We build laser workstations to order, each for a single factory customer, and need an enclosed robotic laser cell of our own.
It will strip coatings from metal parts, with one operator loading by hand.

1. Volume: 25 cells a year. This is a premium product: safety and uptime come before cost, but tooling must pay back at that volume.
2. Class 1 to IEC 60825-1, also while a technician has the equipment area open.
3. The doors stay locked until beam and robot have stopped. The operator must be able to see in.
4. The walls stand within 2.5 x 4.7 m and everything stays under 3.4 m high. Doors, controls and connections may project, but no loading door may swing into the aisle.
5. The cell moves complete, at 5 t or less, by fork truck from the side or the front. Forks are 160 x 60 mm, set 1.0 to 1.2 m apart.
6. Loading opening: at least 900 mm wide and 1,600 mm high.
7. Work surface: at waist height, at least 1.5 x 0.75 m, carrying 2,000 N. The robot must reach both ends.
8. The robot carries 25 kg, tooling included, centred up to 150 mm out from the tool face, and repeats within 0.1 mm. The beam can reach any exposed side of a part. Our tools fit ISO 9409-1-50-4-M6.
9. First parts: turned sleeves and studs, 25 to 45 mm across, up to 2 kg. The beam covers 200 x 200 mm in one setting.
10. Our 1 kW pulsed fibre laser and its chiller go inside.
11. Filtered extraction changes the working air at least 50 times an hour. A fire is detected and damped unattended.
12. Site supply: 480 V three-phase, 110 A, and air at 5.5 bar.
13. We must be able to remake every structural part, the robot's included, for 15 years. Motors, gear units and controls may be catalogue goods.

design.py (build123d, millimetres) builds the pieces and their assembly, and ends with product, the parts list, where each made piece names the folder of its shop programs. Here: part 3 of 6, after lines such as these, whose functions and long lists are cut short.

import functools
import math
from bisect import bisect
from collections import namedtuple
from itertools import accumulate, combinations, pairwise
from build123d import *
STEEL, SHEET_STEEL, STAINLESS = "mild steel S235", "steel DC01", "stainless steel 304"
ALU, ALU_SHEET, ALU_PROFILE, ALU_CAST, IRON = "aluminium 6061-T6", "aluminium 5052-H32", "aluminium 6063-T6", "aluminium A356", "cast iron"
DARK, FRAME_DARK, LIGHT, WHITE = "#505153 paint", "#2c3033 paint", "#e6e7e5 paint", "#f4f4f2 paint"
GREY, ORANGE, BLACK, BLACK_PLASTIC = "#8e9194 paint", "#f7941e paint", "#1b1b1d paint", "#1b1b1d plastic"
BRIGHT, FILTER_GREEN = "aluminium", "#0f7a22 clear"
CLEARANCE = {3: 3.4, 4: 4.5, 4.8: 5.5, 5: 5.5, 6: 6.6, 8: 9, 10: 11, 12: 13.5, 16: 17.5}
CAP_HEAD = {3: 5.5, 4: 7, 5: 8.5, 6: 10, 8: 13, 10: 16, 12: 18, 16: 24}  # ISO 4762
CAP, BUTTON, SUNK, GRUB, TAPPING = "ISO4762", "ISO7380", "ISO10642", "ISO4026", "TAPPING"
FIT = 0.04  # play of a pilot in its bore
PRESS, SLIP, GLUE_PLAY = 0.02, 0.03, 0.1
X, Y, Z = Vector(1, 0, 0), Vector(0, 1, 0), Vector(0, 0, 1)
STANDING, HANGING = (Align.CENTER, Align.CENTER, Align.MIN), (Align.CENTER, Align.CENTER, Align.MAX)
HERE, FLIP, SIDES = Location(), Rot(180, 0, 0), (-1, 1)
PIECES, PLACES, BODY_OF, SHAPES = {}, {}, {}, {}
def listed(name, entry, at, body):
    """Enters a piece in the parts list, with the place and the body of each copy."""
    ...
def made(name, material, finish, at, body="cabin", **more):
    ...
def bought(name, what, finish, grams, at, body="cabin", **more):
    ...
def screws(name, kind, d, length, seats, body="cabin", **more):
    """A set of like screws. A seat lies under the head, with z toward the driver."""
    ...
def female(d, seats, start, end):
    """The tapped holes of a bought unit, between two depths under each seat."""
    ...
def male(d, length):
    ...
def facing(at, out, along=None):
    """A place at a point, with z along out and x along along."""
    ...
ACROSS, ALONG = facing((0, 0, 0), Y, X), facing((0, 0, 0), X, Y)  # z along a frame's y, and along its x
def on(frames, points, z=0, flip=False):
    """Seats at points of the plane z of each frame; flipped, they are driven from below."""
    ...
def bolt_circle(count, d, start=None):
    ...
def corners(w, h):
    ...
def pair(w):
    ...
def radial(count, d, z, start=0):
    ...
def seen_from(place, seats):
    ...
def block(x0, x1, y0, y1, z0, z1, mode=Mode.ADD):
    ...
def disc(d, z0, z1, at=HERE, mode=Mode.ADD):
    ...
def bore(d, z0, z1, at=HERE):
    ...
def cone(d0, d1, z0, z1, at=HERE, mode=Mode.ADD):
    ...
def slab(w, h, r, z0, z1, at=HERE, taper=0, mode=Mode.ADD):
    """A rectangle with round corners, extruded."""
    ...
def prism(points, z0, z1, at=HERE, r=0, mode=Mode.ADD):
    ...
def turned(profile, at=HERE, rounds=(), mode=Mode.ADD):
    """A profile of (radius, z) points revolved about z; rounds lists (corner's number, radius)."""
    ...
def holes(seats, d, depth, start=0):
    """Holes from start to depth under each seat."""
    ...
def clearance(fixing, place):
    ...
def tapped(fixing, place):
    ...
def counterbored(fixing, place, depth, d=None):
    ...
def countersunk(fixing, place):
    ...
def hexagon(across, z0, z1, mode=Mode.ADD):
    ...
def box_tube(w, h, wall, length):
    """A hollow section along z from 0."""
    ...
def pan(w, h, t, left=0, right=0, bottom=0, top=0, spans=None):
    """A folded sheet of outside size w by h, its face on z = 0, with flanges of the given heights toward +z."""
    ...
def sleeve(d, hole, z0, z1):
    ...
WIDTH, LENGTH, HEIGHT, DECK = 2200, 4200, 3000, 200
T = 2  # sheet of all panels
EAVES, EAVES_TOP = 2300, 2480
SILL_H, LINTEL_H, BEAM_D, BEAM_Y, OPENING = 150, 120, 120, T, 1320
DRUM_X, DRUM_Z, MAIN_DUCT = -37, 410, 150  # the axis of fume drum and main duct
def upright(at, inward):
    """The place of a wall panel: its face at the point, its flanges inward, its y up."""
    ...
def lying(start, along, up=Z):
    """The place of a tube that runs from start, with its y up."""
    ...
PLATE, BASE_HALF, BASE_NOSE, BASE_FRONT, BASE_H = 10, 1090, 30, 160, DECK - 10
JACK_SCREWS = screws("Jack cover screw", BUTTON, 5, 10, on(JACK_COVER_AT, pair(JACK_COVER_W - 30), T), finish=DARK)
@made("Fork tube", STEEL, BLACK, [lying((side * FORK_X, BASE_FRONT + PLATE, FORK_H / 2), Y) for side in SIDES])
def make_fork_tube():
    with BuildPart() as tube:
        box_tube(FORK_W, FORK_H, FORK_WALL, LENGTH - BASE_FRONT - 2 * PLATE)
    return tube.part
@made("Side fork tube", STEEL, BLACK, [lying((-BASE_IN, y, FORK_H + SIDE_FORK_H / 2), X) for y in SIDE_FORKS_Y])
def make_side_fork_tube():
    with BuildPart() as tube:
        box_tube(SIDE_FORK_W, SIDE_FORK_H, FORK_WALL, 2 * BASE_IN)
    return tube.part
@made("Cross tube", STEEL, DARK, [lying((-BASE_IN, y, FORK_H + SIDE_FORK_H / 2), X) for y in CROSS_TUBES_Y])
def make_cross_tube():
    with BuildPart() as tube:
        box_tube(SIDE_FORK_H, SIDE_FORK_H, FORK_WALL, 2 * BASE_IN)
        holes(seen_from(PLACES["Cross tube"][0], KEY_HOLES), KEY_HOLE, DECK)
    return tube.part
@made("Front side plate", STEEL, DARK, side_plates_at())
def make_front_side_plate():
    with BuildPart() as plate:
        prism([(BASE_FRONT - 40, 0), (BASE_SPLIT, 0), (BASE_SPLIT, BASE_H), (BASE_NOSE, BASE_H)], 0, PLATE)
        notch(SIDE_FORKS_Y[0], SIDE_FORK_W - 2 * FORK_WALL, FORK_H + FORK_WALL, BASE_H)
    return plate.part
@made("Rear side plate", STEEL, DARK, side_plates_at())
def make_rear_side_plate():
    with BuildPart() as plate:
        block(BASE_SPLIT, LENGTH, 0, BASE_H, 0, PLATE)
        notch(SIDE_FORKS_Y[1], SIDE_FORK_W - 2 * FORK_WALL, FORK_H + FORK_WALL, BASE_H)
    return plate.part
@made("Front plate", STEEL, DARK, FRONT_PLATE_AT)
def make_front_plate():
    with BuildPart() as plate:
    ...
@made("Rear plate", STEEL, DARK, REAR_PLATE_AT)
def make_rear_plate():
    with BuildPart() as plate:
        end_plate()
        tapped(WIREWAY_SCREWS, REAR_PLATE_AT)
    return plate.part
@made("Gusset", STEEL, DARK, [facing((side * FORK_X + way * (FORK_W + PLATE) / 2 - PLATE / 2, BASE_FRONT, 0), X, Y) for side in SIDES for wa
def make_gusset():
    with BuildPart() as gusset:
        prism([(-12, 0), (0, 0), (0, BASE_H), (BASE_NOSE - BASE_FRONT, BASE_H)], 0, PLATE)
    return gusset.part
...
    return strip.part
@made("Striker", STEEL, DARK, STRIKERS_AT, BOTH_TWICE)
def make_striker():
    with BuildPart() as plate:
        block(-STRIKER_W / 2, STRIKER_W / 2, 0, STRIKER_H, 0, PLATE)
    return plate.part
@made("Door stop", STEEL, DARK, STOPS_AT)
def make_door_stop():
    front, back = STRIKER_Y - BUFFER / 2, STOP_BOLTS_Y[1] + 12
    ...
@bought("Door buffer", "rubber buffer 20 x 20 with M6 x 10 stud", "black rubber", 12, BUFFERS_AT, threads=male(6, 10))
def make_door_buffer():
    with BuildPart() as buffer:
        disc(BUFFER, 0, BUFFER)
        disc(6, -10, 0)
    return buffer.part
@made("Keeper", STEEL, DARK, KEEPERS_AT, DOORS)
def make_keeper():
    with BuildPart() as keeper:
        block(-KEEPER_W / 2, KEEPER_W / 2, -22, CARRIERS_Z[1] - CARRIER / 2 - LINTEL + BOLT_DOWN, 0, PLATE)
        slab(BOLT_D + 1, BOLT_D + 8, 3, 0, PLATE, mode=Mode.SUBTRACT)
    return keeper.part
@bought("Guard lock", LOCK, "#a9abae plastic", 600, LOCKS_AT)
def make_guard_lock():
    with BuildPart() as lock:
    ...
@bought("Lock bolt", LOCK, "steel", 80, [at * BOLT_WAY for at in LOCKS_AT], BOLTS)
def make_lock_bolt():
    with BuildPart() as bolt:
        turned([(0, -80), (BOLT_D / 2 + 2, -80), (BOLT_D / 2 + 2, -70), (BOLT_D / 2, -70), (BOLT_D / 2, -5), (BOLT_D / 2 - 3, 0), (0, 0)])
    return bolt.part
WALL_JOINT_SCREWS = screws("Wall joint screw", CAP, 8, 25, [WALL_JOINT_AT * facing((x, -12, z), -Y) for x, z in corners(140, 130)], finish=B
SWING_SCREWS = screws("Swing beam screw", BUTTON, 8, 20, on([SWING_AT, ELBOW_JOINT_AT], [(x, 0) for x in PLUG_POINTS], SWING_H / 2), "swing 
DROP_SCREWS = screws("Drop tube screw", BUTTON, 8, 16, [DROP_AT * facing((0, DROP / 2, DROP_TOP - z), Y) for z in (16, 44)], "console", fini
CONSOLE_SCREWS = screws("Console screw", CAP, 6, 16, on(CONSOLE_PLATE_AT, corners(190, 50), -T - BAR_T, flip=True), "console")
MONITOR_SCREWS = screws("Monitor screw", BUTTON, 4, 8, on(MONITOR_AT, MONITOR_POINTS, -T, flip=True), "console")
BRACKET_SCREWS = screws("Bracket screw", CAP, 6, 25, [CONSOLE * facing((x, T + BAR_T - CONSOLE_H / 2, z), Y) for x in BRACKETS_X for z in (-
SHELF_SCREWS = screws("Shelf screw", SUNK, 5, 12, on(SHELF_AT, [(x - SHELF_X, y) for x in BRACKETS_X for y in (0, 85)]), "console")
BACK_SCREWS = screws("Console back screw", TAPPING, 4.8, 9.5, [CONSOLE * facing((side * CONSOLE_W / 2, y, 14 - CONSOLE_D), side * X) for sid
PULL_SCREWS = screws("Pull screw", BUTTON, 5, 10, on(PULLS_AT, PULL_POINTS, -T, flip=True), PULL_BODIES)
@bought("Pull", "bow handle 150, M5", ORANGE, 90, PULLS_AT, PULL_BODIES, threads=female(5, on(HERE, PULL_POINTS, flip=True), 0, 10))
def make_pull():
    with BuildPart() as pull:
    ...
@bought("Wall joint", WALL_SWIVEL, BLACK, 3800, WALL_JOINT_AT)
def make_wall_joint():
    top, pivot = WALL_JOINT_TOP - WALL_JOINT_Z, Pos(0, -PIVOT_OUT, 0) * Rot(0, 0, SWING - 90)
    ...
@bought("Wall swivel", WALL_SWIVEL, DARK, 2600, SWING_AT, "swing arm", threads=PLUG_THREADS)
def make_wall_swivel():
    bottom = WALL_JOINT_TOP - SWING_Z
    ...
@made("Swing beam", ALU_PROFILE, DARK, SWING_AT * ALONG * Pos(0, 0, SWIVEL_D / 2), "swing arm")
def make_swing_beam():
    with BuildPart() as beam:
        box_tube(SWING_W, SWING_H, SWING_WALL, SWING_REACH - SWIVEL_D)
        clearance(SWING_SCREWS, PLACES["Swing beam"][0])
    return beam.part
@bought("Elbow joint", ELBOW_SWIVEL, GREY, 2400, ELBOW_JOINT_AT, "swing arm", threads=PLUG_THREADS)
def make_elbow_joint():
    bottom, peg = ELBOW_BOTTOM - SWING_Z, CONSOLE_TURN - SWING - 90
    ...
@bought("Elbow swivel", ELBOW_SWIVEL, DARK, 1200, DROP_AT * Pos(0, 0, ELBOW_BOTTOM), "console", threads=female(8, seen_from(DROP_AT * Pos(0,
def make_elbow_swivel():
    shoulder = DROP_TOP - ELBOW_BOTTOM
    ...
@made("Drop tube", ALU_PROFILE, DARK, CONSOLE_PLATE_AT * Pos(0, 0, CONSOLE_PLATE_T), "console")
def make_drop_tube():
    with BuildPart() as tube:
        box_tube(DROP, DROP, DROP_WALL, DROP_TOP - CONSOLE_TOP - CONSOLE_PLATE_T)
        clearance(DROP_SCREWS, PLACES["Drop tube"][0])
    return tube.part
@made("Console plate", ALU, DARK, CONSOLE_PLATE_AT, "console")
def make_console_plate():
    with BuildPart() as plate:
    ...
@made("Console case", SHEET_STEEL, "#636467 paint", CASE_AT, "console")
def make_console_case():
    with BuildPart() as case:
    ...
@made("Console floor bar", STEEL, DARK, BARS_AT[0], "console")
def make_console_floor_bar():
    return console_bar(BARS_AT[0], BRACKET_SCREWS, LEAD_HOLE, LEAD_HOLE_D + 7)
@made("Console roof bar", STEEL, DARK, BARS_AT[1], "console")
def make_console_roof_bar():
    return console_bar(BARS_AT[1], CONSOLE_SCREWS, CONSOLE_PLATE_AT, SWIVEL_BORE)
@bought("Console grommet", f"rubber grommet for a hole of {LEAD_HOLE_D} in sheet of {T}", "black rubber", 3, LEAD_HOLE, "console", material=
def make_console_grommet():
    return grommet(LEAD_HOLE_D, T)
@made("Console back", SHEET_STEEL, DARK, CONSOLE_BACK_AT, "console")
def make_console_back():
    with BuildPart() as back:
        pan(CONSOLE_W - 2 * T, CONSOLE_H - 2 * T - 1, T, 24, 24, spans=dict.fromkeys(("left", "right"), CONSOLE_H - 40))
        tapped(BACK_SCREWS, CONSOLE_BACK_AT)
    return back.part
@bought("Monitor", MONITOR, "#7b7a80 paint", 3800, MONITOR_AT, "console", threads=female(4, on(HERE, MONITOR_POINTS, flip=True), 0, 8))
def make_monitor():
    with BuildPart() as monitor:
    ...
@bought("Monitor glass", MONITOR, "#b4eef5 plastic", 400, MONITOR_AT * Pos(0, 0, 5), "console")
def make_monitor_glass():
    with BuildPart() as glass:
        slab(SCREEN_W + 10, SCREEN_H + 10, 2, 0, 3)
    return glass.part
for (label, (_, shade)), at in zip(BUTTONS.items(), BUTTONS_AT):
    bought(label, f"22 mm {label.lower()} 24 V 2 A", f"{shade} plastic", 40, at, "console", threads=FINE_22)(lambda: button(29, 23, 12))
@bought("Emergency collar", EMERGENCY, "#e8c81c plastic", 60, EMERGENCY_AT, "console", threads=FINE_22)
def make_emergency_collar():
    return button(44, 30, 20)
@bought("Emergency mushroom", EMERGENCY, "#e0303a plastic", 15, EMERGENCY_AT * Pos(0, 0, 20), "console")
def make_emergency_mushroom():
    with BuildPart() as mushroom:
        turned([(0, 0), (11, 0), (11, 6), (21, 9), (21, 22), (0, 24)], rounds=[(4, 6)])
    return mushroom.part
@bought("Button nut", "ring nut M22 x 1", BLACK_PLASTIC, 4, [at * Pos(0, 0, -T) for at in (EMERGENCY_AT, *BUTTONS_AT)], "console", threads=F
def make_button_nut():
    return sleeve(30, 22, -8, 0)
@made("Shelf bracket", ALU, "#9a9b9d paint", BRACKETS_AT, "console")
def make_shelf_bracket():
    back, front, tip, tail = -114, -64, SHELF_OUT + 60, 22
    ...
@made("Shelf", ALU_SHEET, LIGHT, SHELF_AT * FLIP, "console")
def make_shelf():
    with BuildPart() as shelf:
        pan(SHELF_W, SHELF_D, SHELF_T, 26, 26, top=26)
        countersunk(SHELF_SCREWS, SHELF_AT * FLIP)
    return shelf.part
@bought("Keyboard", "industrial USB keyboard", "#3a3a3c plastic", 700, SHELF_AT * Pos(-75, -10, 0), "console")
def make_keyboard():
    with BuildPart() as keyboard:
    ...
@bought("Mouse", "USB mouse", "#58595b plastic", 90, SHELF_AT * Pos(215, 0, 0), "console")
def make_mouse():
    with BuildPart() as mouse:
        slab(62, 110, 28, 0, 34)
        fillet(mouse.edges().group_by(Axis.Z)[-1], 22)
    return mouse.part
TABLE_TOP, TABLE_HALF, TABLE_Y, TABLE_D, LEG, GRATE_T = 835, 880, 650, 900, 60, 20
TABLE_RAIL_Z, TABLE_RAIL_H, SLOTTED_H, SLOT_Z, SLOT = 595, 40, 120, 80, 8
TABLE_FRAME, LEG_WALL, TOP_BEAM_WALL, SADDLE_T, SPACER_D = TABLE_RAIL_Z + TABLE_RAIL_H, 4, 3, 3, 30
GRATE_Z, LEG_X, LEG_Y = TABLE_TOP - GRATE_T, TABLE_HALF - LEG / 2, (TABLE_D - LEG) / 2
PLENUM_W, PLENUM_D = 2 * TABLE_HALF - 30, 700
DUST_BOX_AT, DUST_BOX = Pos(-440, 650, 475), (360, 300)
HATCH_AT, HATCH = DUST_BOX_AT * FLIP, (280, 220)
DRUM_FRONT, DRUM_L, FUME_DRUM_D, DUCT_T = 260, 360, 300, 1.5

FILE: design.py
BRANCH_D, BRANCH_HOLE, BRANCH_Y, BRANCH_START, EXTRACTOR_FRONT = 100, 90, 430, 135, 2700
BRANCHES = {1: (467, 220), -1: (725, 150)}  # side: how far out it rises, and the radius of its bend
TRAY_AT, TRAY_W, TRAY_D, TRAY_T, TRAY_UP = Pos(-550, 840, TABLE_TOP + 40), 440, 260, 20, 40

TABLE = Pos(0, TABLE_Y, 0)
LEGS_AT = [TABLE * Pos(x, y, DECK) for x, y in corners(2 * LEG_X, 2 * LEG_Y)]
BEAM_SCREWS_X = (-700, 0, 700)
TABLE_BOLTS = screws("Table bolt", CAP, 10, 20, [at * Pos(-math.copysign(62, at.position.X), 0, PLATE) for at in LEGS_AT])
BEAM_SCREWS = screws("Table beam screw", CAP, 8, 16, on(TABLE, [(x, side * LEG_Y) for x in BEAM_SCREWS_X[::2] for side in SIDES], TABLE_FRAME - LEG_WALL, flip=True))
GRATE_SCREWS = screws("Grate screw", SUNK, 8, 90, on(TABLE, [(x, side * LEG_Y) for x in BEAM_SCREWS_X for side in SIDES], TABLE_TOP))
PLENUM_SCREWS = screws("Plenum screw", BUTTON, 4, 8, on(TABLE, corners(2 * LEG_X - 12, PLENUM_D - 120), TABLE_FRAME + T))
HATCH_SCREWS = screws("Hatch screw", TAPPING, 4.8, 9.5, on(HATCH_AT, corners(HATCH[0] - 30, HATCH[1] - 30), T))
TRAY_POINTS = corners(300, 200)
TRAY_SCREWS = screws("Tray screw", SUNK, 8, 75, on(TRAY_AT, TRAY_POINTS, TRAY_T))
SADDLES_AT = [upright((DRUM_X, y, DECK + 55), Y) for y in (DRUM_FRONT + 40, DRUM_FRONT + DRUM_L - 80)]
SADDLE_SCREWS = screws("Saddle screw", CAP, 6, 12, [at * facing((x, SADDLE_T - 55, 30), Y) for at in SADDLES_AT for x in (-180, 180)])


def table_tube_at(y, z):
    return lying((-TABLE_HALF, TABLE_Y + y, z), X)


@made("Table foot", STEEL, FRAME_DARK, [at * Rot(0, 0, 180 * (at.position.X < 0)) for at in LEGS_AT])
def make_table_foot():
    with BuildPart() as plate:
        block(-85, LEG / 2 + 10, -LEG / 2 - 10, LEG / 2 + 10, 0, PLATE)
        clearance(TABLE_BOLTS, PLACES["Table foot"][0])
    return plate.part


@made("Table leg", STEEL, FRAME_DARK, [at * Pos(0, 0, PLATE) for at in LEGS_AT])
def make_table_leg():
    with BuildPart() as leg:
        box_tube(LEG, LEG, LEG_WALL, TABLE_RAIL_Z - DECK - PLATE)
    return leg.part


@made("Table rail", STEEL, FRAME_DARK, [table_tube_at(side * LEG_Y, TABLE_RAIL_Z + TABLE_RAIL_H / 2) for side in SIDES])
def make_table_rail():
    with BuildPart() as tube:
        box_tube(LEG, TABLE_RAIL_H, LEG_WALL, 2 * TABLE_HALF)
        counterbored(BEAM_SCREWS, PLACES["Table rail"][0], TABLE_RAIL_H)
    return tube.part


@made("Table end rail", STEEL, FRAME_DARK, [Pos(side * LEG_X, TABLE_Y, TABLE_RAIL_Z + TABLE_RAIL_H / 2) * lying((0, -side * (LEG_Y - LEG / 2), 0), side * Y) for side in SIDES])
def make_table_end_rail():
    with BuildPart() as tube:
        box_tube(LEG, TABLE_RAIL_H, LEG_WALL, 2 * LEG_Y - LEG)
        tapped(PLENUM_SCREWS, PLACES["Table end rail"][0])
    return tube.part


def slotted_section():
    """Outline and void of the table's extrusion, with an 8 mm T-slot in each side."""
    w, h, s = LEG / 2, SLOTTED_H / 2, SLOT_Z - SLOTTED_H / 2
    outline = [(w - 2, -h), (w, 2 - h), (w, s - SLOT / 2), (w - 4, s - SLOT / 2), (w - 4, s - 8), (w - 11, s - 8), (w - 11, s + 8), (w - 4, s + 8), (w - 4, s + SLOT / 2), (w, s + SLOT / 2), (w, h - 2), (w - 2, h)]
    void = [(w - 5, 10 - h), (w - 5, s - 13), (w - 16, s - 13), (w - 16, s + 13), (w - 5, s + 13), (w - 5, h - 10)]
    return [half + [(-x, y) for x, y in reversed(half)] for half in (outline, void)]


@made("Slotted beam", ALU_PROFILE, "#b4b5b0 paint", [table_tube_at(side * LEG_Y, TABLE_FRAME + SLOTTED_H / 2) for side in SIDES])
def make_slotted_beam():
    outline, void = slotted_section()
    with BuildPart() as beam:
        prism(outline, 0, 2 * TABLE_HALF)
        prism(void, 0, 2 * TABLE_HALF, mode=Mode.SUBTRACT)
        tapped(BEAM_SCREWS, PLACES["Slotted beam"][0])
        tapped(GRATE_SCREWS, PLACES["Slotted beam"][0])
    return beam.part


@made("Top beam", ALU_PROFILE, "#c4c5c1 paint", [table_tube_at(side * LEG_Y, GRATE_Z - LEG / 2) for side in SIDES])
def make_top_beam():
    with BuildPart() as beam:
        box_tube(LEG, LEG, TOP_BEAM_WALL, 2 * TABLE_HALF)
        clearance(GRATE_SCREWS, PLACES["Top beam"][0])
    return beam.part


@made("Grate", ALU, BLACK, TABLE * Pos(0, 0, GRATE_Z))
def make_grate():
    with BuildPart() as grate:
        with BuildSketch():
            RectangleRounded(2 * TABLE_HALF, TABLE_D, 6)
            with GridLocations(100, 220, 16, 3):
                SlotOverall(180, 36, rotation=90, mode=Mode.SUBTRACT)
        extrude(amount=GRATE_T)
        countersunk(GRATE_SCREWS, PLACES["Grate"][0])
        tapped(TRAY_SCREWS, PLACES["Grate"][0])
    return grate.part


PLENUM_AT = TABLE * Pos(0, 0, TABLE_FRAME)


@made("Plenum", SHEET_STEEL, FRAME_DARK, PLENUM_AT)
def make_plenum():
    with BuildPart() as plenum:
        pan(PLENUM_W, PLENUM_D, T, *[GRATE_Z - TABLE_FRAME] * 4)
        holes(seen_from(PLENUM_AT, [Pos(DRUM_X + side * out, BRANCH_Y, TABLE_FRAME + T) for side, (out, _) in BRANCHES.items()]), BRANCH_D + 1, T)
        slab(DUST_BOX[0] - 30, DUST_BOX[1] - 30, 10, 0, 400, PLENUM_AT.inverse() * DUST_BOX_AT, mode=Mode.SUBTRACT)
        clearance(PLENUM_SCREWS, PLENUM_AT)
    return plenum.part


@made("Dust box", SHEET_STEEL, GREY, DUST_BOX_AT)
def make_dust_box():
    with BuildPart() as box:
        pan(*DUST_BOX, T, *[TABLE_FRAME - DUST_BOX_AT.position.Z] * 4)
        slab(HATCH[0] - 60, HATCH[1] - 60, 20, 0, T, mode=Mode.SUBTRACT)
        tapped(HATCH_SCREWS, DUST_BOX_AT)
    return box.part


@made("Dust hatch", SHEET_STEEL, GREY, HATCH_AT)
def make_dust_hatch():
    with BuildPart() as hatch:
        slab(*HATCH, 8, 0, T)
        clearance(HATCH_SCREWS, HATCH_AT)
    return hatch.part


DRUM_AT = lying((DRUM_X, DRUM_FRONT, DRUM_Z), Y)
BRANCHES_AT = {side: Pos(DRUM_X, BRANCH_Y, DRUM_Z) * Rot(0, 0, 90 - 90 * side) for side in SIDES}


@made("Drum shell", STAINLESS, "stainless steel", DRUM_AT)
def make_drum_shell():
    with BuildPart() as shell:
        disc(FUME_DRUM_D, 0, DRUM_L)
        bore(FUME_DRUM_D - 2 * DUCT_T, 0, DRUM_L)
        bore(BRANCH_HOLE, -FUME_DRUM_D, FUME_DRUM_D, facing((0, 0, BRANCH_Y - DRUM_FRONT), X))
    return shell.part


def drum_end(hole=0):
    with BuildPart() as end:
        disc(FUME_DRUM_D, 0, T)
        if hole:
            bore(hole, 0, T)
    return end.part


@made("Drum front", STAINLESS, "stainless steel", DRUM_AT * Pos(0, 0, -T))
def make_drum_front():
    return drum_end()


@made("Drum back", STAINLESS, "stainless steel", DRUM_AT * Pos(0, 0, DRUM_L))
def make_drum_back():
    return drum_end(MAIN_DUCT - 2 * T)


@made("Main duct", STAINLESS, "stainless steel", DRUM_AT * Pos(0, 0, DRUM_L + T))
def make_main_duct():
    with BuildPart() as duct:
        length = EXTRACTOR_FRONT + 40 - DRUM_FRONT - DRUM_L - T
        disc(MAIN_DUCT, 0, length)
        bore(MAIN_DUCT - 2 * T, 0, length)
    return duct.part


@made("Drum saddle", STAINLESS, "stainless steel", SADDLES_AT)
def make_drum_saddle():
    with BuildPart() as saddle:
        pan(410, 110, SADDLE_T, bottom=50)
        bore(FUME_DRUM_D, 0, SADDLE_T, Pos(0, DRUM_Z - DECK - 55, 0))
        clearance(SADDLE_SCREWS, SADDLES_AT[0])
    return saddle.part


def branch(side, bands):
    """A straight from the drum, a bend and a riser into the plenum, with band clamps at the joints."""
    out, r = BRANCHES[side]
    top = TABLE_FRAME + 8 - DRUM_Z
    with BuildPart() as duct:
        with BuildLine(Plane.XZ) as path:
            FilletPolyline((BRANCH_START, 0), (out, 0), (out, top), radius=r)
        with BuildSketch(Plane.YZ.offset(BRANCH_START)):
            Circle(BRANCH_D / 2)
            Circle(BRANCH_D / 2 - DUCT_T, mode=Mode.SUBTRACT)
        sweep(path=path.wire())
        bore(FUME_DRUM_D, -BRANCH_D, BRANCH_D, ACROSS)
        for x, d, length in bands:
            turned([(BRANCH_D / 2 - 1, x), (d / 2, x + 2), (d / 2, x + length - 2), (BRANCH_D / 2 - 1, x + length)], ALONG)
    return duct.part


@bought("Right branch", "stainless duct 100 with 90 degree bend R 220", "stainless steel", 1900, BRANCHES_AT[1], material=STAINLESS)
def make_right_branch():
    return branch(1, [(165, 108, 16), (228, 108, 16)])


DAMPER = "stainless duct 100 with hand damper and 90 degree bend R 150"


@bought("Left branch", DAMPER, "stainless steel", 3000, BRANCHES_AT[-1], material=STAINLESS)
def make_left_branch():
    return branch(-1, [(165, 108, 16), (245, 108, 16), (320, 106, 80), (440, 120, 60), (560, 112, 20)])


@bought("Damper knob", DAMPER, BLACK_PLASTIC, 40, BRANCHES_AT[-1] * facing((360, 53, 0), Y))
def make_damper_knob():
    with BuildPart() as knob:
        turned([(0, 0), (10, 0), (10, 12), (27, 16), (27, 32), (0, 34)], rounds=[(4, 6)])
    return knob.part


# ---------------------------------------------------------------- tray and parts

PEG, NESTS_Y = 20, (-60, 60)
NESTS = {"Brass part": (-110, -10), "Black part": (-60,), "Steel part": (45, 90, 135, 180)}
KNOB_POINTS = pair(TRAY_W - 36)


def nests(name):
    return on(TRAY_AT, [(x, y) for x in NESTS[name] for y in NESTS_Y[:1]], TRAY_T)


@made("Tray", ALU, "#c8c6c2 paint", TRAY_AT)
def make_tray():
    with BuildPart() as tray:
        slab(TRAY_W, TRAY_D, 10, 0, TRAY_T)
        holes(on(HERE, [(x, y) for row in NESTS.values() for x in row for y in NESTS_Y], TRAY_T), PEG + 1, TRAY_T)
        holes(on(HERE, KNOB_POINTS, TRAY_T), 8, TRAY_T)
        countersunk(TRAY_SCREWS, TRAY_AT)
    return tray.part


@made("Tray spacer", ALU, BRIGHT, on(TRAY_AT, TRAY_POINTS, -TRAY_UP))
def make_tray_spacer():
    with BuildPart() as spacer:
        disc(SPACER_D, 0, TRAY_UP)
        bore(CLEARANCE[8], 0, TRAY_UP)
    return spacer.part


@bought("Tray knob", "ball knob 30 with M8 stud", "#c8283c plastic", 30, on(TRAY_AT, KNOB_POINTS, TRAY_T), threads=male(8, 14))
def make_tray_knob():
    with BuildPart() as knob:
        turned([(0, -14), (4, -14), (4, 0), (9, 0), (9, 12), (15, 16), (15, 40), (0, 40)], rounds=[(6, 10)])
    return knob.part


def workpiece(stem, head, high):
    with BuildPart() as part:
        turned([(0, -18), (PEG / 2, -18), (PEG / 2, 0), (stem / 2, 0), (stem / 2, high - 24), (head / 2, high - 14), (head / 2, high), (0, high)])
    return part.part


bought("Brass part", "customer's brass sleeve", "#6e5f3a paint", 900, nests("Brass part"), prop=True)(lambda: workpiece(44, 44, 110))
bought("Black part", "customer's coated sleeve", BLACK, 700, nests("Black part"), prop=True)(lambda: workpiece(38, 30, 105))
bought("Steel part", "customer's steel stud", "steel", 450, nests("Steel part"), prop=True)(lambda: workpiece(26, 40, 110))


# ================================================================ the scanner
# Its own frame: the beam comes in along -y, is turned to +x by the first mirror and down by the second.

SCANNER = Pos(-80, 2260, 1478) * Rot(0, 0, -90)
SCANNER_W, SCANNER_H, SCANNER_WALL, SCANNER_PLATE, PILLAR_D, PILLARS = 220, 290, 5, 20, 16, corners(184, 184)
MOUNT_T, MOUNT_Y, BEAM_Z, MIRROR_X, MIRROR_OUT, APERTURE = 6, 30, 72, -40, 80, 24
MIRROR_Y, MOUNT_H = MOUNT_Y - MIRROR_OUT, BEAM_Z + MIRROR_OUT
# The 17 mm beam, swung 17 degrees each way for a field of 250, needs 64 across where it enters the lens
LENS_D, LENS_H, LENS_NECK, LENS_FLANGE_T, LENS_PCD, GALVO_PCD = 104, 54, 85, 4, 124, 52
HANGER, HANGER_WALL, HANGER_X = 100, 8, -55
SCANNER_TOP = SCANNER.position.Z + SCANNER_H + SCANNER_PLATE

SCANNER_BASE_AT, SCANNER_LID_AT = SCANNER * Pos(0, 0, -SCANNER_PLATE), SCANNER * Pos(0, 0, SCANNER_H)
MOUNT_AT = SCANNER * upright((-5, MOUNT_Y, MOUNT_H / 2), -Y)
LENS_AT = SCANNER * Pos(0, MIRROR_Y, -SCANNER_PLATE) * FLIP
COLLIMATOR_AT = SCANNER * facing((MIRROR_X, SCANNER_W / 2, BEAM_Z), Y, X)
GALVOS_AT = [SCANNER * Pos(MIRROR_X, MIRROR_Y, MOUNT_H) * FLIP, SCANNER * facing((0, MOUNT_Y, BEAM_Z), -Y, X)]
HEAD_PLATE_AT = upright((HANGER_X, BULKHEAD_BEAM_Y - BEAM_D / 2, EAVES_Z), -Y)
DRIVER_AT = Pos(-152, SCANNER.position.Y, SCANNER_TOP)
GALVO = "galvanometer servo motor with mirror for a 20 mm beam, 48 V 10 A peak, 0.1 N m"

PILLAR_SCREWS = screws("Pillar screw", SUNK, 6, 35, on(SCANNER_BASE_AT, PILLARS, flip=True) + on(SCANNER_LID_AT, PILLARS, SCANNER_PLATE))
MOUNT_SCREWS = screws("Galvo mount screw", CAP, 5, 25, on(SCANNER_BASE_AT, [(x, MOUNT_Y - 21) for x in (-68, 60)], flip=True))
LENS_SCREWS = screws("Lens screw", CAP, 4, 12, on(LENS_AT, bolt_circle(4, LENS_PCD), LENS_FLANGE_T))
COLLIMATOR_SCREWS = screws("Collimator screw", CAP, 4, 10, on(COLLIMATOR_AT, bolt_circle(4, 62), 5))
GALVO_SCREWS = screws("Galvo screw", CAP, 4, 10, on(GALVOS_AT, bolt_circle(2, GALVO_PCD), -5, flip=True))
HANGER_SCREWS = screws("Hanger screw", CAP, 6, 16, on(HEAD_PLATE_AT, corners(170, 100), PLATE))
DRIVER_SCREWS = screws("Driver screw", CAP, 5, 12, on(DRIVER_AT, [(0, -72), (0, 72)], 3))


@made("Scanner base", ALU, BLACK, SCANNER_BASE_AT)
def make_scanner_base():
    with BuildPart() as plate:
        slab(SCANNER_W, SCANNER_W, 2 * SCANNER_WALL, 0, SCANNER_PLATE)
        bore(LENS_D + 0.5, 0, SCANNER_PLATE, Pos(0, MIRROR_Y, 0))
        countersunk(PILLAR_SCREWS, SCANNER_BASE_AT)
        clearance(MOUNT_SCREWS, SCANNER_BASE_AT)
        tapped(LENS_SCREWS, SCANNER_BASE_AT)
    return plate.part


@made("Scanner housing", ALU_PROFILE, "#3f8fb5 paint", SCANNER)
def make_scanner_housing():
    with BuildPart() as tube:
        box_tube(SCANNER_W, SCANNER_W, SCANNER_WALL, SCANNER_H)
        holes(seen_from(SCANNER, [COLLIMATOR_AT]), APERTURE + 2, 2 * SCANNER_WALL)
        tapped(COLLIMATOR_SCREWS, SCANNER)
    return tube.part


@made("Scanner pillar", ALU, BRIGHT, on(SCANNER, PILLARS))
def make_scanner_pillar():
    with BuildPart() as pillar:
        disc(PILLAR_D, 0, SCANNER_H)
        tapped(PILLAR_SCREWS, PLACES["Scanner pillar"][0])
    return pillar.part


@made("Scanner lid", ALU, WHITE, SCANNER_LID_AT)
def make_scanner_lid():
    with BuildPart() as plate:
        slab(SCANNER_W, SCANNER_W, 2 * SCANNER_WALL, 0, SCANNER_PLATE)
        holes(seen_from(SCANNER_LID_AT, [DRIVER_AT]), 24, SCANNER_PLATE)
        countersunk(PILLAR_SCREWS, SCANNER_LID_AT)
        tapped(DRIVER_SCREWS, SCANNER_LID_AT)
    return plate.part


@made("Hanger tube", ALU_PROFILE, WHITE, Pos(HANGER_X, BULKHEAD_BEAM_Y - BEAM_D / 2 - PLATE - HANGER / 2, SCANNER_TOP))
def make_hanger_tube():
    with BuildPart() as tube:
        box_tube(HANGER, HANGER, HANGER_WALL, EAVES_TOP - 30 - SCANNER_TOP)
    return tube.part


@made("Hanger plate", ALU, WHITE, HEAD_PLATE_AT)
def make_hanger_plate():
    with BuildPart() as plate:
        slab(210, 150, 8, 0, PLATE)
        clearance(HANGER_SCREWS, HEAD_PLATE_AT)
    return plate.part


@made("Galvo mount", ALU_SHEET, BLACK, MOUNT_AT)
def make_galvo_mount():
    with BuildPart() as mount:
        pan(150, MOUNT_H, MOUNT_T, bottom=30, top=MIRROR_OUT + 38)
        bore(LENS_D + 4, -1, MOUNT_T + 1, MOUNT_AT.inverse() * SCANNER * Pos(0, MIRROR_Y, 0))
        holes(seen_from(MOUNT_AT, GALVOS_AT), 38, 0, -MOUNT_T)
        holes(seen_from(MOUNT_AT, [SCANNER * facing((MIRROR_X, MOUNT_Y, BEAM_Z), Y)]), APERTURE + 2, MOUNT_T)
        tapped(MOUNT_SCREWS, MOUNT_AT)
        tapped(GALVO_SCREWS, MOUNT_AT)
    return mount.part


@bought("Galvo", GALVO, BLACK, 500, GALVOS_AT)
def make_galvo():
    with BuildPart() as galvo:
        slab(40, 64, 10, -5, 0)
        disc(36, -72, 3)
        bore(8.06, -60, 3)
        bore(14.2, -50.05, -9.95)
        clearance(GALVO_SCREWS, GALVOS_AT[0])
    return galvo.part


@bought("Galvo mirror", GALVO, "chrome", 60, [GALVOS_AT[0] * Rot(0, 0, 45), GALVOS_AT[1] * Rot(0, 0, -45)], ["first mirror", "second mirror"])
def make_galvo_mirror():
    with BuildPart() as mirror_shaft:
        disc(8, -59, MIRROR_OUT - 21)
        disc(14, -50, -10)
        block(-18, 18, -2, 2, MIRROR_OUT - 23, MIRROR_OUT + 23)
    return mirror_shaft.part


@bought("Scan lens", "fused silica F-theta lens f 420, field 250 x 250 at 440", BLACK, 900, LENS_AT)
def make_scan_lens():
    with BuildPart() as lens:
        slab(LENS_D + 4, LENS_D + 4, 10, 0, LENS_FLANGE_T)
        turned([(0, 0), (LENS_D / 2, 0), (LENS_D / 2, -LENS_H), (LENS_NECK / 2, -LENS_H), (LENS_NECK / 2, -LENS_H - 8), (0, -LENS_H - 8)])
        bore(LENS_D - 6, 0, LENS_FLANGE_T)
        clearance(LENS_SCREWS, LENS_AT)
    return lens.part


@bought("Collimator", "fibre collimator f 120 with QBH socket", BRIGHT, 700, COLLIMATOR_AT)
def make_collimator():
    with BuildPart() as collimator:
        turned([(0, 0), (36, 0), (36, 5), (24, 5), (24, 110), (15, 118), (15, 170), (0, 170)])
        clearance(COLLIMATOR_SCREWS, COLLIMATOR_AT)
    return collimator.part


@bought("Scanner driver", "two-axis galvanometer driver 48 V 20 A peak", WHITE, 1500, DRIVER_AT)
def make_scanner_driver():
    with BuildPart() as driver:
        slab(70, 164, 4, 0, 3)
        slab(70, 120, 4, 3, 230)
        slab(78, 140, 4, 230, 240)
        clearance(DRIVER_SCREWS, DRIVER_AT)
    return driver.part


# ================================================================ the equipment bay

Unit = namedtuple("Unit", "at w d h")  # it stands on a plinth whose ears reach out along y
EAR, PLINTH = 34, 8
EXTRACTOR = Unit(Pos(DRUM_X, EXHAUST_Y, DECK), 600, 2 * (EXHAUST_Y - EXTRACTOR_FRONT), 1800)
LASER = Unit(Pos(620, 2965, DECK), 560, 960, 780)
CHILLER = Unit(Pos(30, 3800, DECK) * Rot(0, 0, 90), 626, 807, 1362)
CONTROLLER = Unit(Pos(-665, 3780, DECK), 470, 600, 500)
MIST_TANK = Unit(Pos(720, 3800, DECK), 220, 220, 340)
CABINET = Unit(Pos(-750, 2920, DECK), 300, 800, 1500)
BAY = {"Extractor": EXTRACTOR, "Laser": LASER, "Chiller": CHILLER, "Robot controller": CONTROLLER, "Mist tank": MIST_TANK, "Cabinet": CABINET}
BAY_BOLTS = [screws(f"{name} bolt", CAP, 8, 16, on(unit.at, corners(unit.w - 60, unit.d + EAR), PLINTH)) for name, unit in BAY.items()]
EXHAUST_AT = EXTRACTOR.at * Pos(0, 0, EXTRACTOR.h)
EXHAUST_POINTS, EXHAUST_FLANGE_T = bolt_circle(4, EXHAUST_D + 44), 3
EXHAUST_SCREWS = screws("Exhaust screw", CAP, 6, 12, on(EXHAUST_AT, EXHAUST_POINTS, EXHAUST_FLANGE_T))
VALVE_AT, VALVE_H, EARTH_AT, LUG_T = Pos(-420, 2700, DECK), 45, Pos(-560, 3120, DECK), 1.5
VALVE_SCREWS = screws("Valve screw", CAP, 5, 12, on(VALVE_AT, [(0, -72), (0, 72)], 4))
EARTH_SCREWS = screws("Earth screw", CAP, 8, 10, [EARTH_AT * Pos(0, 0, LUG_T)])


def plinth(name):
    unit = BAY[name]
    slab(unit.w, unit.d + 2 * EAR, 8, 0, PLINTH)
    clearance(BAY_BOLTS[list(BAY).index(name)], unit.at)


def appliance(name, louvres):
    unit = BAY[name]
    plinth(name)
    slab(unit.w, unit.d, 12, PLINTH, unit.h)
    with Locations(*[(side * unit.w / 2, 0, unit.h - 90 - 36 * k) for side in SIDES for k in range(louvres)]):
        Box(12, 0.7 * unit.d, 16, mode=Mode.SUBTRACT)


@bought("Extractor", "fume extractor 480 V 5.5 kW, 12750 L/min, air-pulsed cartridge and HEPA filter", "#4b6f8f paint", 260000, EXTRACTOR.at, threads=female(6, on(HERE, EXHAUST_POINTS, EXTRACTOR.h), 0, 14))
def make_extractor():
    with BuildPart() as unit:
        appliance("Extractor", 4)
        holes([facing((0, -EXTRACTOR.d / 2, DRUM_Z - DECK), -Y)], MAIN_DUCT + 0.6, 300)
        holes([Pos(0, 0, EXTRACTOR.h)], EXHAUST_D - 2 * T, 300)
        holes(on(HERE, EXHAUST_POINTS, EXTRACTOR.h), 6, 14)
    return unit.part


@bought("Laser", "nanosecond pulsed ytterbium fibre laser, 1 kW, 480 V 6 kW", LIGHT, 180000, LASER.at)
def make_laser():
    with BuildPart() as unit:
        appliance("Laser", 5)
    return unit.part


@bought("Chiller", "water chiller 480 V 4 kW", LIGHT, 190000, CHILLER.at)
def make_chiller():
    with BuildPart() as unit:
        appliance("Chiller", 10)
    return unit.part


@bought("Robot controller", "robot controller 480 V 7.5 kVA with six servo drives, 20 A peak, and six brake outputs", GREY, 120000, CONTROLLER.at)
def make_robot_controller():
    with BuildPart() as unit:
        appliance("Robot controller", 4)
    return unit.part


@bought("Mist tank", "air-driven water mist tank 11.5 L with 24 V valve", "#c8281e paint", 17000, MIST_TANK.at)
def make_mist_tank():
    with BuildPart() as tank:
        plinth("Mist tank")
        turned([(0, PLINTH), (MIST_TANK.w / 2, PLINTH), (MIST_TANK.w / 2, MIST_TANK.h), (20, MIST_TANK.h), (20, MIST_TANK.h + 50), (0, MIST_TANK.h + 50)], rounds=[(2, 60)])
    return tank.part


@bought("Gripper valve", "5/2 double solenoid valve G1/8 on sub-base, 24 V 2 W; it stays put without power", "#4a4f55 plastic", 350, VALVE_AT)
def make_gripper_valve():
    with BuildPart() as valve:
        slab(32, 164, 4, 0, 4)
        slab(32, 124, 3, 4, VALVE_H)
        clearance(VALVE_SCREWS, VALVE_AT)
    return valve.part


@bought("Earth lug", "ring terminal 16 mm2 for M8", "brass", 10, EARTH_AT)
def make_earth_lug():  # on a spot of the deck that is kept free of paint
    with BuildPart() as lug:
        slab(16, 34, 7, 0, LUG_T, Pos(0, -9, 0))
        disc(9, -36, -16, Pos(0, 0, 4.6) * ACROSS)
        clearance(EARTH_SCREWS, EARTH_AT)
    return lug.part


@made("Exhaust flange", STAINLESS, "stainless steel", EXHAUST_AT)
def make_exhaust_flange():
    with BuildPart() as ring:
        disc(EXHAUST_D + 70, 0, EXHAUST_FLANGE_T)
        bore(EXHAUST_D - 2 * T, 0, EXHAUST_FLANGE_T)
        clearance(EXHAUST_SCREWS, EXHAUST_AT)
    return ring.part


@made("Exhaust duct", STAINLESS, "stainless steel", EXHAUST_AT * Pos(0, 0, EXHAUST_FLANGE_T))
def make_exhaust_duct():
    with BuildPart() as duct:
        length = HEIGHT - DECK - EXTRACTOR.h - EXHAUST_FLANGE_T
        disc(EXHAUST_D, 0, length)
        bore(EXHAUST_D - 2 * T, 0, length)
    return duct.part


# ---------------------------------------------------------------- control cabinet: it opens toward the left service door

CABINET_WALL, CABINET_LIP, BOSS_H, GEAR_PLATE, GEAR_PLATE_T = 2, 30, 16, (700, 1300), 5
CABINET_DOOR_HOLE, GEAR_PLATE_HOLE = 7, 10  # wide, since the bought cabinet's threads lie to general tolerances
CABINET_MIDDLE = (CABINET.h + PLINTH) / 2
GEAR_PLATE_AT = CABINET.at * upright((CABINET.w / 2 - CABINET_WALL - BOSS_H, 0, CABINET_MIDDLE), -X)
CABINET_DOOR_AT = CABINET.at * upright((-CABINET.w / 2, 0, CABINET_MIDDLE), -X)
GEAR_FACE = GEAR_PLATE_AT * Pos(0, 0, GEAR_PLATE_T)
CABINET_ENTRY = (-20, 0, 160, 600)  # the cable entry in its top: x, y, width, length; its brush is left out
SWITCH_HANDLE_D, SWITCH_HANDLE_OUT = 50, 305
# Switchgear: what it is, its place on the plate, its size, its finish and its grams.
SWITCHGEAR = {
    "Disconnect": ("main disconnect and breaker 480 V 125 A, with shaft and lockable handle", (220, 480), (110, 170, 110), "#2a2a2c plastic", 1800),
    "Contactor": ("safety contactor 480 V 65 A, 24 V coil", [(40, 480), (-80, 480)], (70, 130, 130), "#d9d6cc plastic", 1100),
    "Power supply": ("power supply 480 V to 24 V 20 A and 48 V 10 A, with fused outputs", (-230, 480), (120, 130, 130), BRIGHT, 1900),
    "PLC": ("PLC 24 V with 32 inputs and 32 outputs", (170, 140), (260, 120, 110), "#4a4f55 plastic", 1200),
    "Safety controller": ("safety controller 24 V, PL e", (-80, 140), (100, 110, 115), "#e8c81c plastic", 500),
    "Industrial PC": ("industrial PC 24 V 60 W with scanner card", (120, -260), (320, 240, 110), GREY, 4500),
    "Branch breakers": ("four three-pole circuit breakers 480 V on a busbar: 32, 16, 10 and 4 A", (-160, -540), (216, 90, 75), "#d9d6cc plastic", 1500),
    "Earth bar": ("earth terminal bar, 12 ways, bonded through its foot", (130, -540), (120, 50, 60), "#7fae2a plastic", 300),
}
BOARD_AT, BOARD_W, BOARD_H, BOARD_T, BOARD_UP, BOARD_POINTS = GEAR_FACE * Pos(-200, -200, 0), 110, 70, 1.6, 8, corners(100, 60)


def switchgear_at(name):
    where = SWITCHGEAR[name][1]
    return on(GEAR_FACE, where if isinstance(where, list) else [where])


def switchgear_seats(name):
    return on(switchgear_at(name), [(0, side * (SWITCHGEAR[name][2][1] / 2 + 10)) for side in SIDES], 4)


GEAR_PLATE_SCREWS = screws("Gear plate screw", CAP, 8, 16, on(GEAR_FACE, corners(GEAR_PLATE[0] - 40, GEAR_PLATE[1] - 40)))
SWITCHGEAR_SCREWS = screws("Switchgear screw", CAP, 5, 10, [seat for name in SWITCHGEAR for seat in switchgear_seats(name)])
CABINET_DOOR_SCREWS = screws("Cabinet door screw", BUTTON, 5, 10, on(CABINET_DOOR_AT, corners(CABINET.d - CABINET_LIP, 1200), T))
BOARD_SCREWS = screws("Board screw", CAP, 3, 6, on(BOARD_AT, BOARD_POINTS, BOARD_UP + BOARD_T))


@bought("Cabinet", "steel control cabinet 800 x 1500 x 300 on plinth, with brush cable entry", "#d0d1cd paint", 52000, CABINET.at, material=SHEET_STEEL,
        threads=female(8, seen_from(CABINET.at, GEAR_PLATE_SCREWS.seats), GEAR_PLATE_T, GEAR_PLATE_T + BOSS_H) + female(5, seen_from(CABINET.at, CABINET_DOOR_SCREWS.seats), T, 12))
def make_cabinet():
    w, d, wall = CABINET.w / 2, CABINET.d / 2, CABINET_WALL
    with BuildPart() as cabinet:
        plinth("Cabinet")
        block(-w, w, -d, d, PLINTH, CABINET.h)
        block(wall - w, w - wall, wall - d, d - wall, PLINTH + wall, CABINET.h - wall, Mode.SUBTRACT)
        block(-w, 0, CABINET_LIP - d, d - CABINET_LIP, PLINTH + CABINET_LIP, CABINET.h - CABINET_LIP, Mode.SUBTRACT)
        slab(*CABINET_ENTRY[2:], 10, CABINET.h - wall, CABINET.h, Pos(*CABINET_ENTRY[:2], 0), mode=Mode.SUBTRACT)
        bosses = seen_from(CABINET.at, GEAR_PLATE_SCREWS.seats)
        for at in bosses:
            disc(20, -GEAR_PLATE_T - BOSS_H, -GEAR_PLATE_T, at)
        holes(bosses, 8, GEAR_PLATE_T + BOSS_H)
        for at in seen_from(CABINET.at, CABINET_DOOR_SCREWS.seats):
            disc(10, -12, -T, at)
        tapped(CABINET_DOOR_SCREWS, CABINET.at)
    return cabinet.part


@made("Cabinet door", SHEET_STEEL, "#d0d1cd paint", CABINET_DOOR_AT)
def make_cabinet_door():
    with BuildPart() as door:
        slab(CABINET.d, CABINET.h - PLINTH - 10, 6, 0, T)
        holes(seen_from(CABINET_DOOR_AT, CABINET_DOOR_SCREWS.seats), CABINET_DOOR_HOLE, T)
        bore(SWITCH_HANDLE_D + 4, 0, CABINET.w, CABINET_DOOR_AT.inverse() * switchgear_at("Disconnect")[0])
    return door.part


@made("Gear plate", ALU_SHEET, BRIGHT, GEAR_PLATE_AT)
def make_gear_plate():
    with BuildPart() as plate:
        slab(*GEAR_PLATE, 6, 0, GEAR_PLATE_T)
        holes(seen_from(GEAR_PLATE_AT, GEAR_PLATE_SCREWS.seats), GEAR_PLATE_HOLE, GEAR_PLATE_T)
        tapped(SWITCHGEAR_SCREWS, GEAR_PLATE_AT)
        holes(on(GEAR_PLATE_AT.inverse() * BOARD_AT, BOARD_POINTS), 3, GEAR_PLATE_T)
    return plate.part


def switchgear(name):
    w, h, deep = SWITCHGEAR[name][2]
    with BuildPart() as device:
        slab(w, h + 40, 3, 0, 4)
        slab(w, h, 3, 4, 0.7 * deep)
        slab(w, 0.5 * h, 3, 0.7 * deep, deep)
        clearance(SWITCHGEAR_SCREWS, switchgear_at(name)[0])
        if name == "Disconnect":  # it is thrown with the cabinet shut
            disc(10, deep, SWITCH_HANDLE_OUT)
            disc(SWITCH_HANDLE_D, SWITCH_HANDLE_OUT - 35, SWITCH_HANDLE_OUT - 18)
            block(-6, 6, -22, 22, SWITCH_HANDLE_OUT - 18, SWITCH_HANDLE_OUT)
    return device.part


for label, (what, _, _, finish, grams) in SWITCHGEAR.items():
    bought(label, what, finish, grams, switchgear_at(label))(functools.partial(switchgear, label))


@bought("Board spacer", "hexagon spacer M3 x 8, male and female", "brass", 2, on(BOARD_AT, BOARD_POINTS), threads=male(3, 5) + female(3, [Pos(0, 0, BOARD_UP)], 0, 6))
def make_board_spacer():
    with BuildPart() as spacer:
        hexagon(5.5, 0, BOARD_UP)
        disc(3, -5, 0)
        holes([Pos(0, 0, BOARD_UP)], 3, 6)
    return spacer.part


@made("Interface board", "FR4", "green", BOARD_AT * Pos(0, 0, BOARD_UP))
def make_interface_board():
    with BuildPart() as board:
        Box(BOARD_W, BOARD_H, BOARD_T, align=STANDING)
        holes(on(HERE, BOARD_POINTS, BOARD_T), 3.2, BOARD_T)
    return board.part


# ================================================================ the arm
# Each link has its own frame: x forward, y to the arm's left (the viewer's right), z up.

ARM_X, ARM_Y, ARM_Z = -560, 1480, 520  # the foot on its riser
SHOULDER_OUT, SHOULDER_UP, UPPER_ARM, ELBOW_UP, FOREARM, WRIST_TO_FLANGE = 75, 425, 840, 215, 890, 90
POSE = {"J1": 3, "J2": -17, "J3": 61, "J4": 0, "J5": 10, "J6": 0}

FOOT = Pos(ARM_X, ARM_Y, ARM_Z) * Rot(0, 0, -90)
TURRET = FOOT * Rot(0, 0, POSE["J1"])
UPPER = TURRET * Pos(SHOULDER_OUT, 0, SHOULDER_UP) * Rot(0, POSE["J2"], 0)
ELBOW = UPPER * Pos(0, 0, UPPER_ARM) * Rot(0, POSE["J3"], 0)
FORE = ELBOW * Pos(0, 0, ELBOW_UP) * Rot(POSE["J4"], 0, 0)
WRIST = FORE * Pos(FOREARM, 0, 0) * Rot(0, POSE["J5"], 0)
TOOL = WRIST * Rot(POSE["J6"], 0, 0) * facing((WRIST_TO_FLANGE, 0, 0), X, Y)
STOCK, TOOLING_HOLE = 4, 9  # on the machined faces of castings, and for the screws that hold them meanwhile


def drafted(x0, x1, half, at=HERE):
    """Leans both ends of what is there, along x, away from the parting at y = 0."""
    lean = half * math.tan(math.radians(1.3))
    prism([(x0, 0), (x0 + lean, -half), (x1 - lean, -half), (x1, 0), (x1 - lean, half), (x0 + lean, half)], -half, half, at, mode=Mode.INTERSECT)


# ---------------------------------------------------------------- servo motors and reducers
# A motor's flange lies on z = 0, its shaft points to +z.
Motor = namedtuple("Motor", "square flange pilot pcd m shaft reach stator brake encoder")
J1_MOTOR = Motor(130, 12, 110, 145, 8, 22, 55, 130, 45, 35)
J2_MOTOR = J1_MOTOR._replace(stator=155)
J3_MOTOR = Motor(100, 10, 95, 115, 8, 19, 35, 95, 30, 22)
WRIST_MOTOR = Motor(60, 7, 50, 70, 5, 14, 30, 70, 25, 18)
J6_MOTOR = WRIST_MOTOR._replace(stator=52)
MOTOR_PILOT = 3
KEYS = {14: (5, 2.3), 19: (6, 2.8), 22: (6, 2.8), 30: (8, 3.3)}  # DIN 6885: width, depth in the hub

# A reducer's flange lies on z = 0, with its spigot below and its hub above; cam is the room for a wave generator's cam.
Reducer = namedtuple("Reducer", "d flange count pcd m spigot depth hub height hub_count hub_pcd hub_m bore cam", defaults=[0])
J1_GEAR = Reducer(230, 20, 8, 208, 10, 184, 20, 180, 45, 8, 130, 12, 70)
J2_GEAR = Reducer(196, 20, 8, 176, 10, 154, 30, 154, 45, 8, 104, 12, 40)
J3_GEAR = Reducer(160, 18, 8, 144, 8, 124, 25, 124, 38, 8, 84, 10, 34)
J4_GEAR = Reducer(142, 12, 8, 130, 6, 114, 8, 114, 42, 8, 84, 6, 44, 8)
J5_GEAR = Reducer(107, 8, 4, 96, 5, 76, 6, 82, 19, 6, 56, 5, 34, 6)
J6_GEAR = Reducer(90, 8, 6, 81, 4, 70, 12, 63, 20, 4, 50, 5, 32)
RECESS = 4  # a hub stands this deep in its pilot
CORD, GROOVE_DEPTH, GROOVE_W, GROOVE_Z = 2.5, 2, 3.3, -2.7  # the O-ring on a spigot: squeezed 20%, in a groove filled to 74%
LEAD_IN, LEAD_IN_ANGLE = 1.4, 30  # the mouth of a spigot's bore, which squeezes the O-ring as it goes in


def key(shaft, z0, z1, play=0.0, mode=Mode.ADD):
    wide, deep = KEYS[shaft]
    block(0, shaft / 2 + deep - play, -wide / 2 + play / 10, wide / 2 - play / 10, z0, z1, mode)

def keyed_bore(shaft, z0, z1):
    bore(shaft + SLIP, z0, z1)
    key(shaft, z0, z1, mode=Mode.SUBTRACT)


def motor_section(m, z0, z1):
    """The motor's body, fluted at the corners for the key."""
    slab(m.square, m.square, m.square / 8, z0, z1)
    holes(on(HERE, bolt_circle(4, m.pcd + m.m), z1), CAP_HEAD[m.m] + m.m + 4, z1 - z0)
    bore(m.shaft + 0.06, z0, z1)


def motor_stator(m):
    with BuildPart() as stator:
        motor_section(m, -m.stator, -m.flange)
        slab(m.square, m.square, m.square / 8, -m.flange, 0)
        disc(m.pilot - FIT, 0, MOTOR_PILOT)
        bore(m.shaft + 0.06, -m.flange, MOTOR_PILOT)
        bore(m.square / 2 + 1, -m.stator, -m.flange - 8)
        holes(on(HERE, bolt_circle(4, m.pcd)), CLEARANCE[m.m], m.flange)
    return stator.part


def motor_rotor(m):
    with BuildPart() as rotor:
        disc(m.shaft, -m.stator - m.brake - 5, m.reach)
        disc(m.square / 2, -m.stator + 0.1, -m.flange - 8.1)
        key(m.shaft, 0.3 * m.reach, m.reach - 2, 0.3)
    return rotor.part


def motor_brake(m):
    with BuildPart() as brake:
        motor_section(m, -m.stator - m.brake, -m.stator)
    return brake.part


def motor_encoder(m):
    front = -m.stator - m.brake
    with BuildPart() as encoder:
        disc(0.8 * m.square, front - m.encoder, front)
        chamfer(encoder.edges().sort_by(Axis.Z)[0], 3)
        bore(m.shaft + 2, front - 7, front)
    return encoder.part


def servo(name, m, what, grams, at, body, rotor_body):
    """An AC servo as it is sold: stator, rotor, spring-applied brake and absolute encoder."""
    what = f"AC servo motor {what}, with shaft seal, 24 V brake and absolute encoder"
    bought(f"{name} stator", what, BLACK, round(0.55 * grams), at, body)(lambda: motor_stator(m))
    bought(f"{name} rotor", what, "steel", round(0.25 * grams), at, rotor_body)(lambda: motor_rotor(m))
    bought(f"{name} brake", what, BLACK, round(0.16 * grams), at, body)(lambda: motor_brake(m))
    bought(f"{name} encoder", what, BLACK_PLASTIC, round(0.04 * grams), at, body)(lambda: motor_encoder(m))


def motor_screws(name, m, length, at, body):
    return screws(name, CAP, m.m, length, on(at, bolt_circle(4, m.pcd), -m.flange, flip=True), body)


def race_of(r):
    return min(r.hub, r.spigot) - 14


def reducer_case(r):
    race = race_of(r)
    with BuildPart() as case:
        disc(r.d, 0, r.flange)
        disc(r.spigot - FIT, -r.depth, 0)
        chamfer(case.edges().filter_by(GeomType.CIRCLE).sort_by(Axis.Z)[0], 0.8)
        add(sleeve(r.spigot, r.spigot - 2 * GROOVE_DEPTH, GROOVE_Z - GROOVE_W / 2, GROOVE_Z + GROOVE_W / 2), mode=Mode.SUBTRACT)
        bore(race + 0.06, -r.depth, r.flange)
        bore(race + 6.2, -r.depth, 3.05 + r.cam - r.depth)
        holes(on(HERE, bolt_circle(r.count, r.pcd), r.flange), CLEARANCE[r.m], r.flange)
    return case.part


def hub_seats(r, start=None):
    return on(HERE, bolt_circle(r.hub_count, r.hub_pcd, start), r.height)


def hub_depth(r):
    return min(2 * r.hub_m, r.height - r.flange - 1)


def reducer_output(r, start=None):
    race, back = race_of(r), r.cam - r.depth
    with BuildPart() as output:
        disc(r.hub - FIT, r.flange + 0.05, r.height)
        chamfer(output.edges().sort_by(Axis.Z)[-1], 0.8)
        disc(race, back, r.flange + 0.05)
        disc(race + 6, back, back + 3)
        bore(r.bore, back, r.height - 6 * (r in (J2_GEAR, J3_GEAR)))  # these two are capped, to keep their grease
        if r is J1_GEAR:
            bore(r.bore + 6.2, r.flange - 4.05, r.flange + 0.05)
        holes(hub_seats(r, start), r.hub_m, hub_depth(r))
    return output.part


def o_ring(inside):
    with BuildPart() as ring:
        Torus((inside + CORD) / 2, CORD / 2)
    return ring.part


def reducer(joint, r, what, grams, at, case_body, hub_body, length, start=None):
    """Case and output of a reducer with its own main bearing and lip seal, the O-ring of its spigot and the screws of its flange."""
    inside = r.spigot - 2 * GROOVE_DEPTH
    listed(f"{joint} O-ring", {"bought": f"ORING {inside}x{CORD}"}, at * Pos(0, 0, GROOVE_Z), case_body)(lambda: o_ring(inside))
    bought(f"{joint} reducer case", what, "blackened steel", grams[0], at, case_body)(lambda: reducer_case(r))
    bought(f"{joint} reducer output", what, "steel", grams[1], at, hub_body, threads=female(r.hub_m, hub_seats(r, start), 0, hub_depth(r)))(lambda: reducer_output(r, start))
    return screws(f"{joint} case screw", CAP, r.m, length, on(at, bolt_circle(r.count, r.pcd), r.flange), case_body)


def lead_in(r, at):
    cone(r.spigot, r.spigot + 2 * LEAD_IN * math.tan(math.radians(LEAD_IN_ANGLE)), -LEAD_IN, 0, at, Mode.SUBTRACT)


def hub_screws(joint, r, at, grip, length, body, start=None):
    return screws(f"{joint} hub screw", CAP, r.hub_m, length, [at * s * Pos(0, 0, grip) for s in hub_seats(r, start)], body)


def wave_cam(r):
    disc(race_of(r) + 5, 1 - r.depth, r.cam - r.depth - 0.05)
    disc(r.bore - 0.06, 1 - r.depth, r.height - 2)


def input_gear(name, what, grams, m, d, end, at, body, size, length):
    """A reducer's input, keyed on the motor's shaft and held by a set screw opposite the key."""
    mouth, seat = (radial(1, across, MOTOR_PILOT + 12, 180) for across in (d, m.shaft + 2 * length))

    @bought(name, what, "steel", grams, at, body, threads=female(size, mouth, 0, (d - m.shaft) / 2))
    def make_input_gear():
        with BuildPart() as gear:
            disc(d, MOTOR_PILOT + 2, end)
            chamfer(gear.edges().sort_by(Axis.Z)[-1], 1)
            keyed_bore(m.shaft, 0, m.reach)
            holes(mouth, size, d / 2)
        return gear.part

    screws(f"{name} set screw", GRUB, size, length, [at * seat[0]], body)


# ---------------------------------------------------------------- riser and foot

RISER_PLATE, RISER_TUBE, RISER_WALL, RISER_TOP, RISER_T = 500, 250, 10, 380, 20
FOOT_SQUARE, FOOT_PLATE, FOOT_BOLTS, FOOT_TOP, FOOT_WEB = 350, 28, 290, 139, 24
FOOT_CABLE_HOLE, FOOT_ROOM = 50, 160
DOWEL, DOWEL_L, DOWEL_IN, DOWELS = 12, 24, 14, [(0, -150), (0, 150)]  # both holes of a dowel are blind
FOOT_TOOLING = corners(160, 316), bolt_circle(4, J1_GEAR.hub_pcd)  # in the plate, and in the web
SOCKET = facing((-165, 0, 72), -X, Y)  # the connector's face, in the foot's frame
SOCKET_FACE, SOCKET_HOLE, SOCKET_SCREWS = 76, 40, 44
TURRET_BOTTOM = FOOT_TOP - RECESS + J1_GEAR.height

RISER_FOOT_AT, RISER_TOP_AT = Pos(ARM_X, ARM_Y, DECK), FOOT * Pos(0, 0, -RISER_T)
RISER_BOLTS = screws("Riser bolt", CAP, 10, 30, on(RISER_FOOT_AT, corners(430, 430) + corners(150, 430), RISER_T))
FOOT_SCREWS = screws("Foot bolt", CAP, 16, 45, on(FOOT, corners(FOOT_BOLTS, FOOT_BOLTS), FOOT_PLATE - 3))
CONNECTOR_SCREWS = screws("Connector screw", CAP, 5, 12, on(FOOT * SOCKET, corners(SOCKET_SCREWS, SOCKET_SCREWS), 4))


@made("Riser foot", STEEL, FRAME_DARK, RISER_FOOT_AT)
def make_riser_foot():
    with BuildPart() as plate:
        slab(RISER_PLATE, RISER_PLATE, 20, 0, RISER_T)
        clearance(RISER_BOLTS, RISER_FOOT_AT)
    return plate.part


@made("Riser tube", STEEL, FRAME_DARK, RISER_FOOT_AT * Pos(0, 0, RISER_T))
def make_riser_tube():
    with BuildPart() as tube:
        disc(RISER_TUBE, 0, ARM_Z - DECK - 2 * RISER_T)
        bore(RISER_TUBE - 2 * RISER_WALL, 0, ARM_Z - DECK - 2 * RISER_T)
    return tube.part


@made("Riser top", STEEL, FRAME_DARK, RISER_TOP_AT)
def make_riser_top():
    with BuildPart() as plate:
        slab(RISER_TOP, RISER_TOP, 20, 0, RISER_T)
        bore(FOOT_CABLE_HOLE, 0, RISER_T)
        tapped(FOOT_SCREWS, RISER_TOP_AT)
        holes(on(HERE, DOWELS, RISER_T), DOWEL - PRESS, DOWEL_IN)
    return plate.part


DOWELS_AT = on(FOOT, DOWELS, -DOWEL_IN)


@listed("Foot dowel", {"bought": f"ISO2338 {DOWEL}x{DOWEL_L}"}, DOWELS_AT[0], "cabin")
def make_foot_dowel():
    with BuildPart() as dowel:
        disc(DOWEL, 0, DOWEL_L)
    return dowel.part


@bought("Diamond pin", f"relieved dowel pin {DOWEL} m6 x {DOWEL_L}, hardened and ground", "steel", 18, DOWELS_AT[1])
def make_diamond_pin():
    """It only clocks the foot, whatever the pitch of the two holes."""
    with BuildPart() as pin:
        disc(DOWEL, 0, DOWEL_L)
        for side in SIDES:
            prism([(-6.2, side * 1.4), (0, side * 5), (6.2, side * 1.4), (6.2, side * 7), (-6.2, side * 7)][::side], DOWEL_IN, DOWEL_L, mode=Mode.SUBTRACT)
    return pin.part


@functools.cache
def foot_outside():
    with BuildPart() as casting:
        slab(FOOT_SQUARE, FOOT_SQUARE, 32, -STOCK, FOOT_PLATE, taper=2)
        turned([(0, 0), (150, 0), (148, FOOT_PLATE), (132, FOOT_PLATE + 6), (124, 100), (104, 122), (100, FOOT_TOP + STOCK), (0, FOOT_TOP + STOCK)], rounds=[(3, 10), (4, 25), (5, 12)])
        slab(110, 110, 14, 0, 116, Pos(-117, 0, 0), taper=2)
    return casting.part


@functools.cache
def foot_room():
    web = FOOT_TOP - RECESS - FOOT_WEB - STOCK
    with BuildPart() as room:
        turned([(0, -STOCK), (118, -STOCK), (108, 85), (FOOT_ROOM / 2, web), (0, web)], rounds=[(2, 20)])
        slab(100, 70, 14, -STOCK, 98, Pos(-95, 0, 0), taper=2)
    return room.part


J1_AT = TURRET * Pos(0, 0, TURRET_BOTTOM) * FLIP
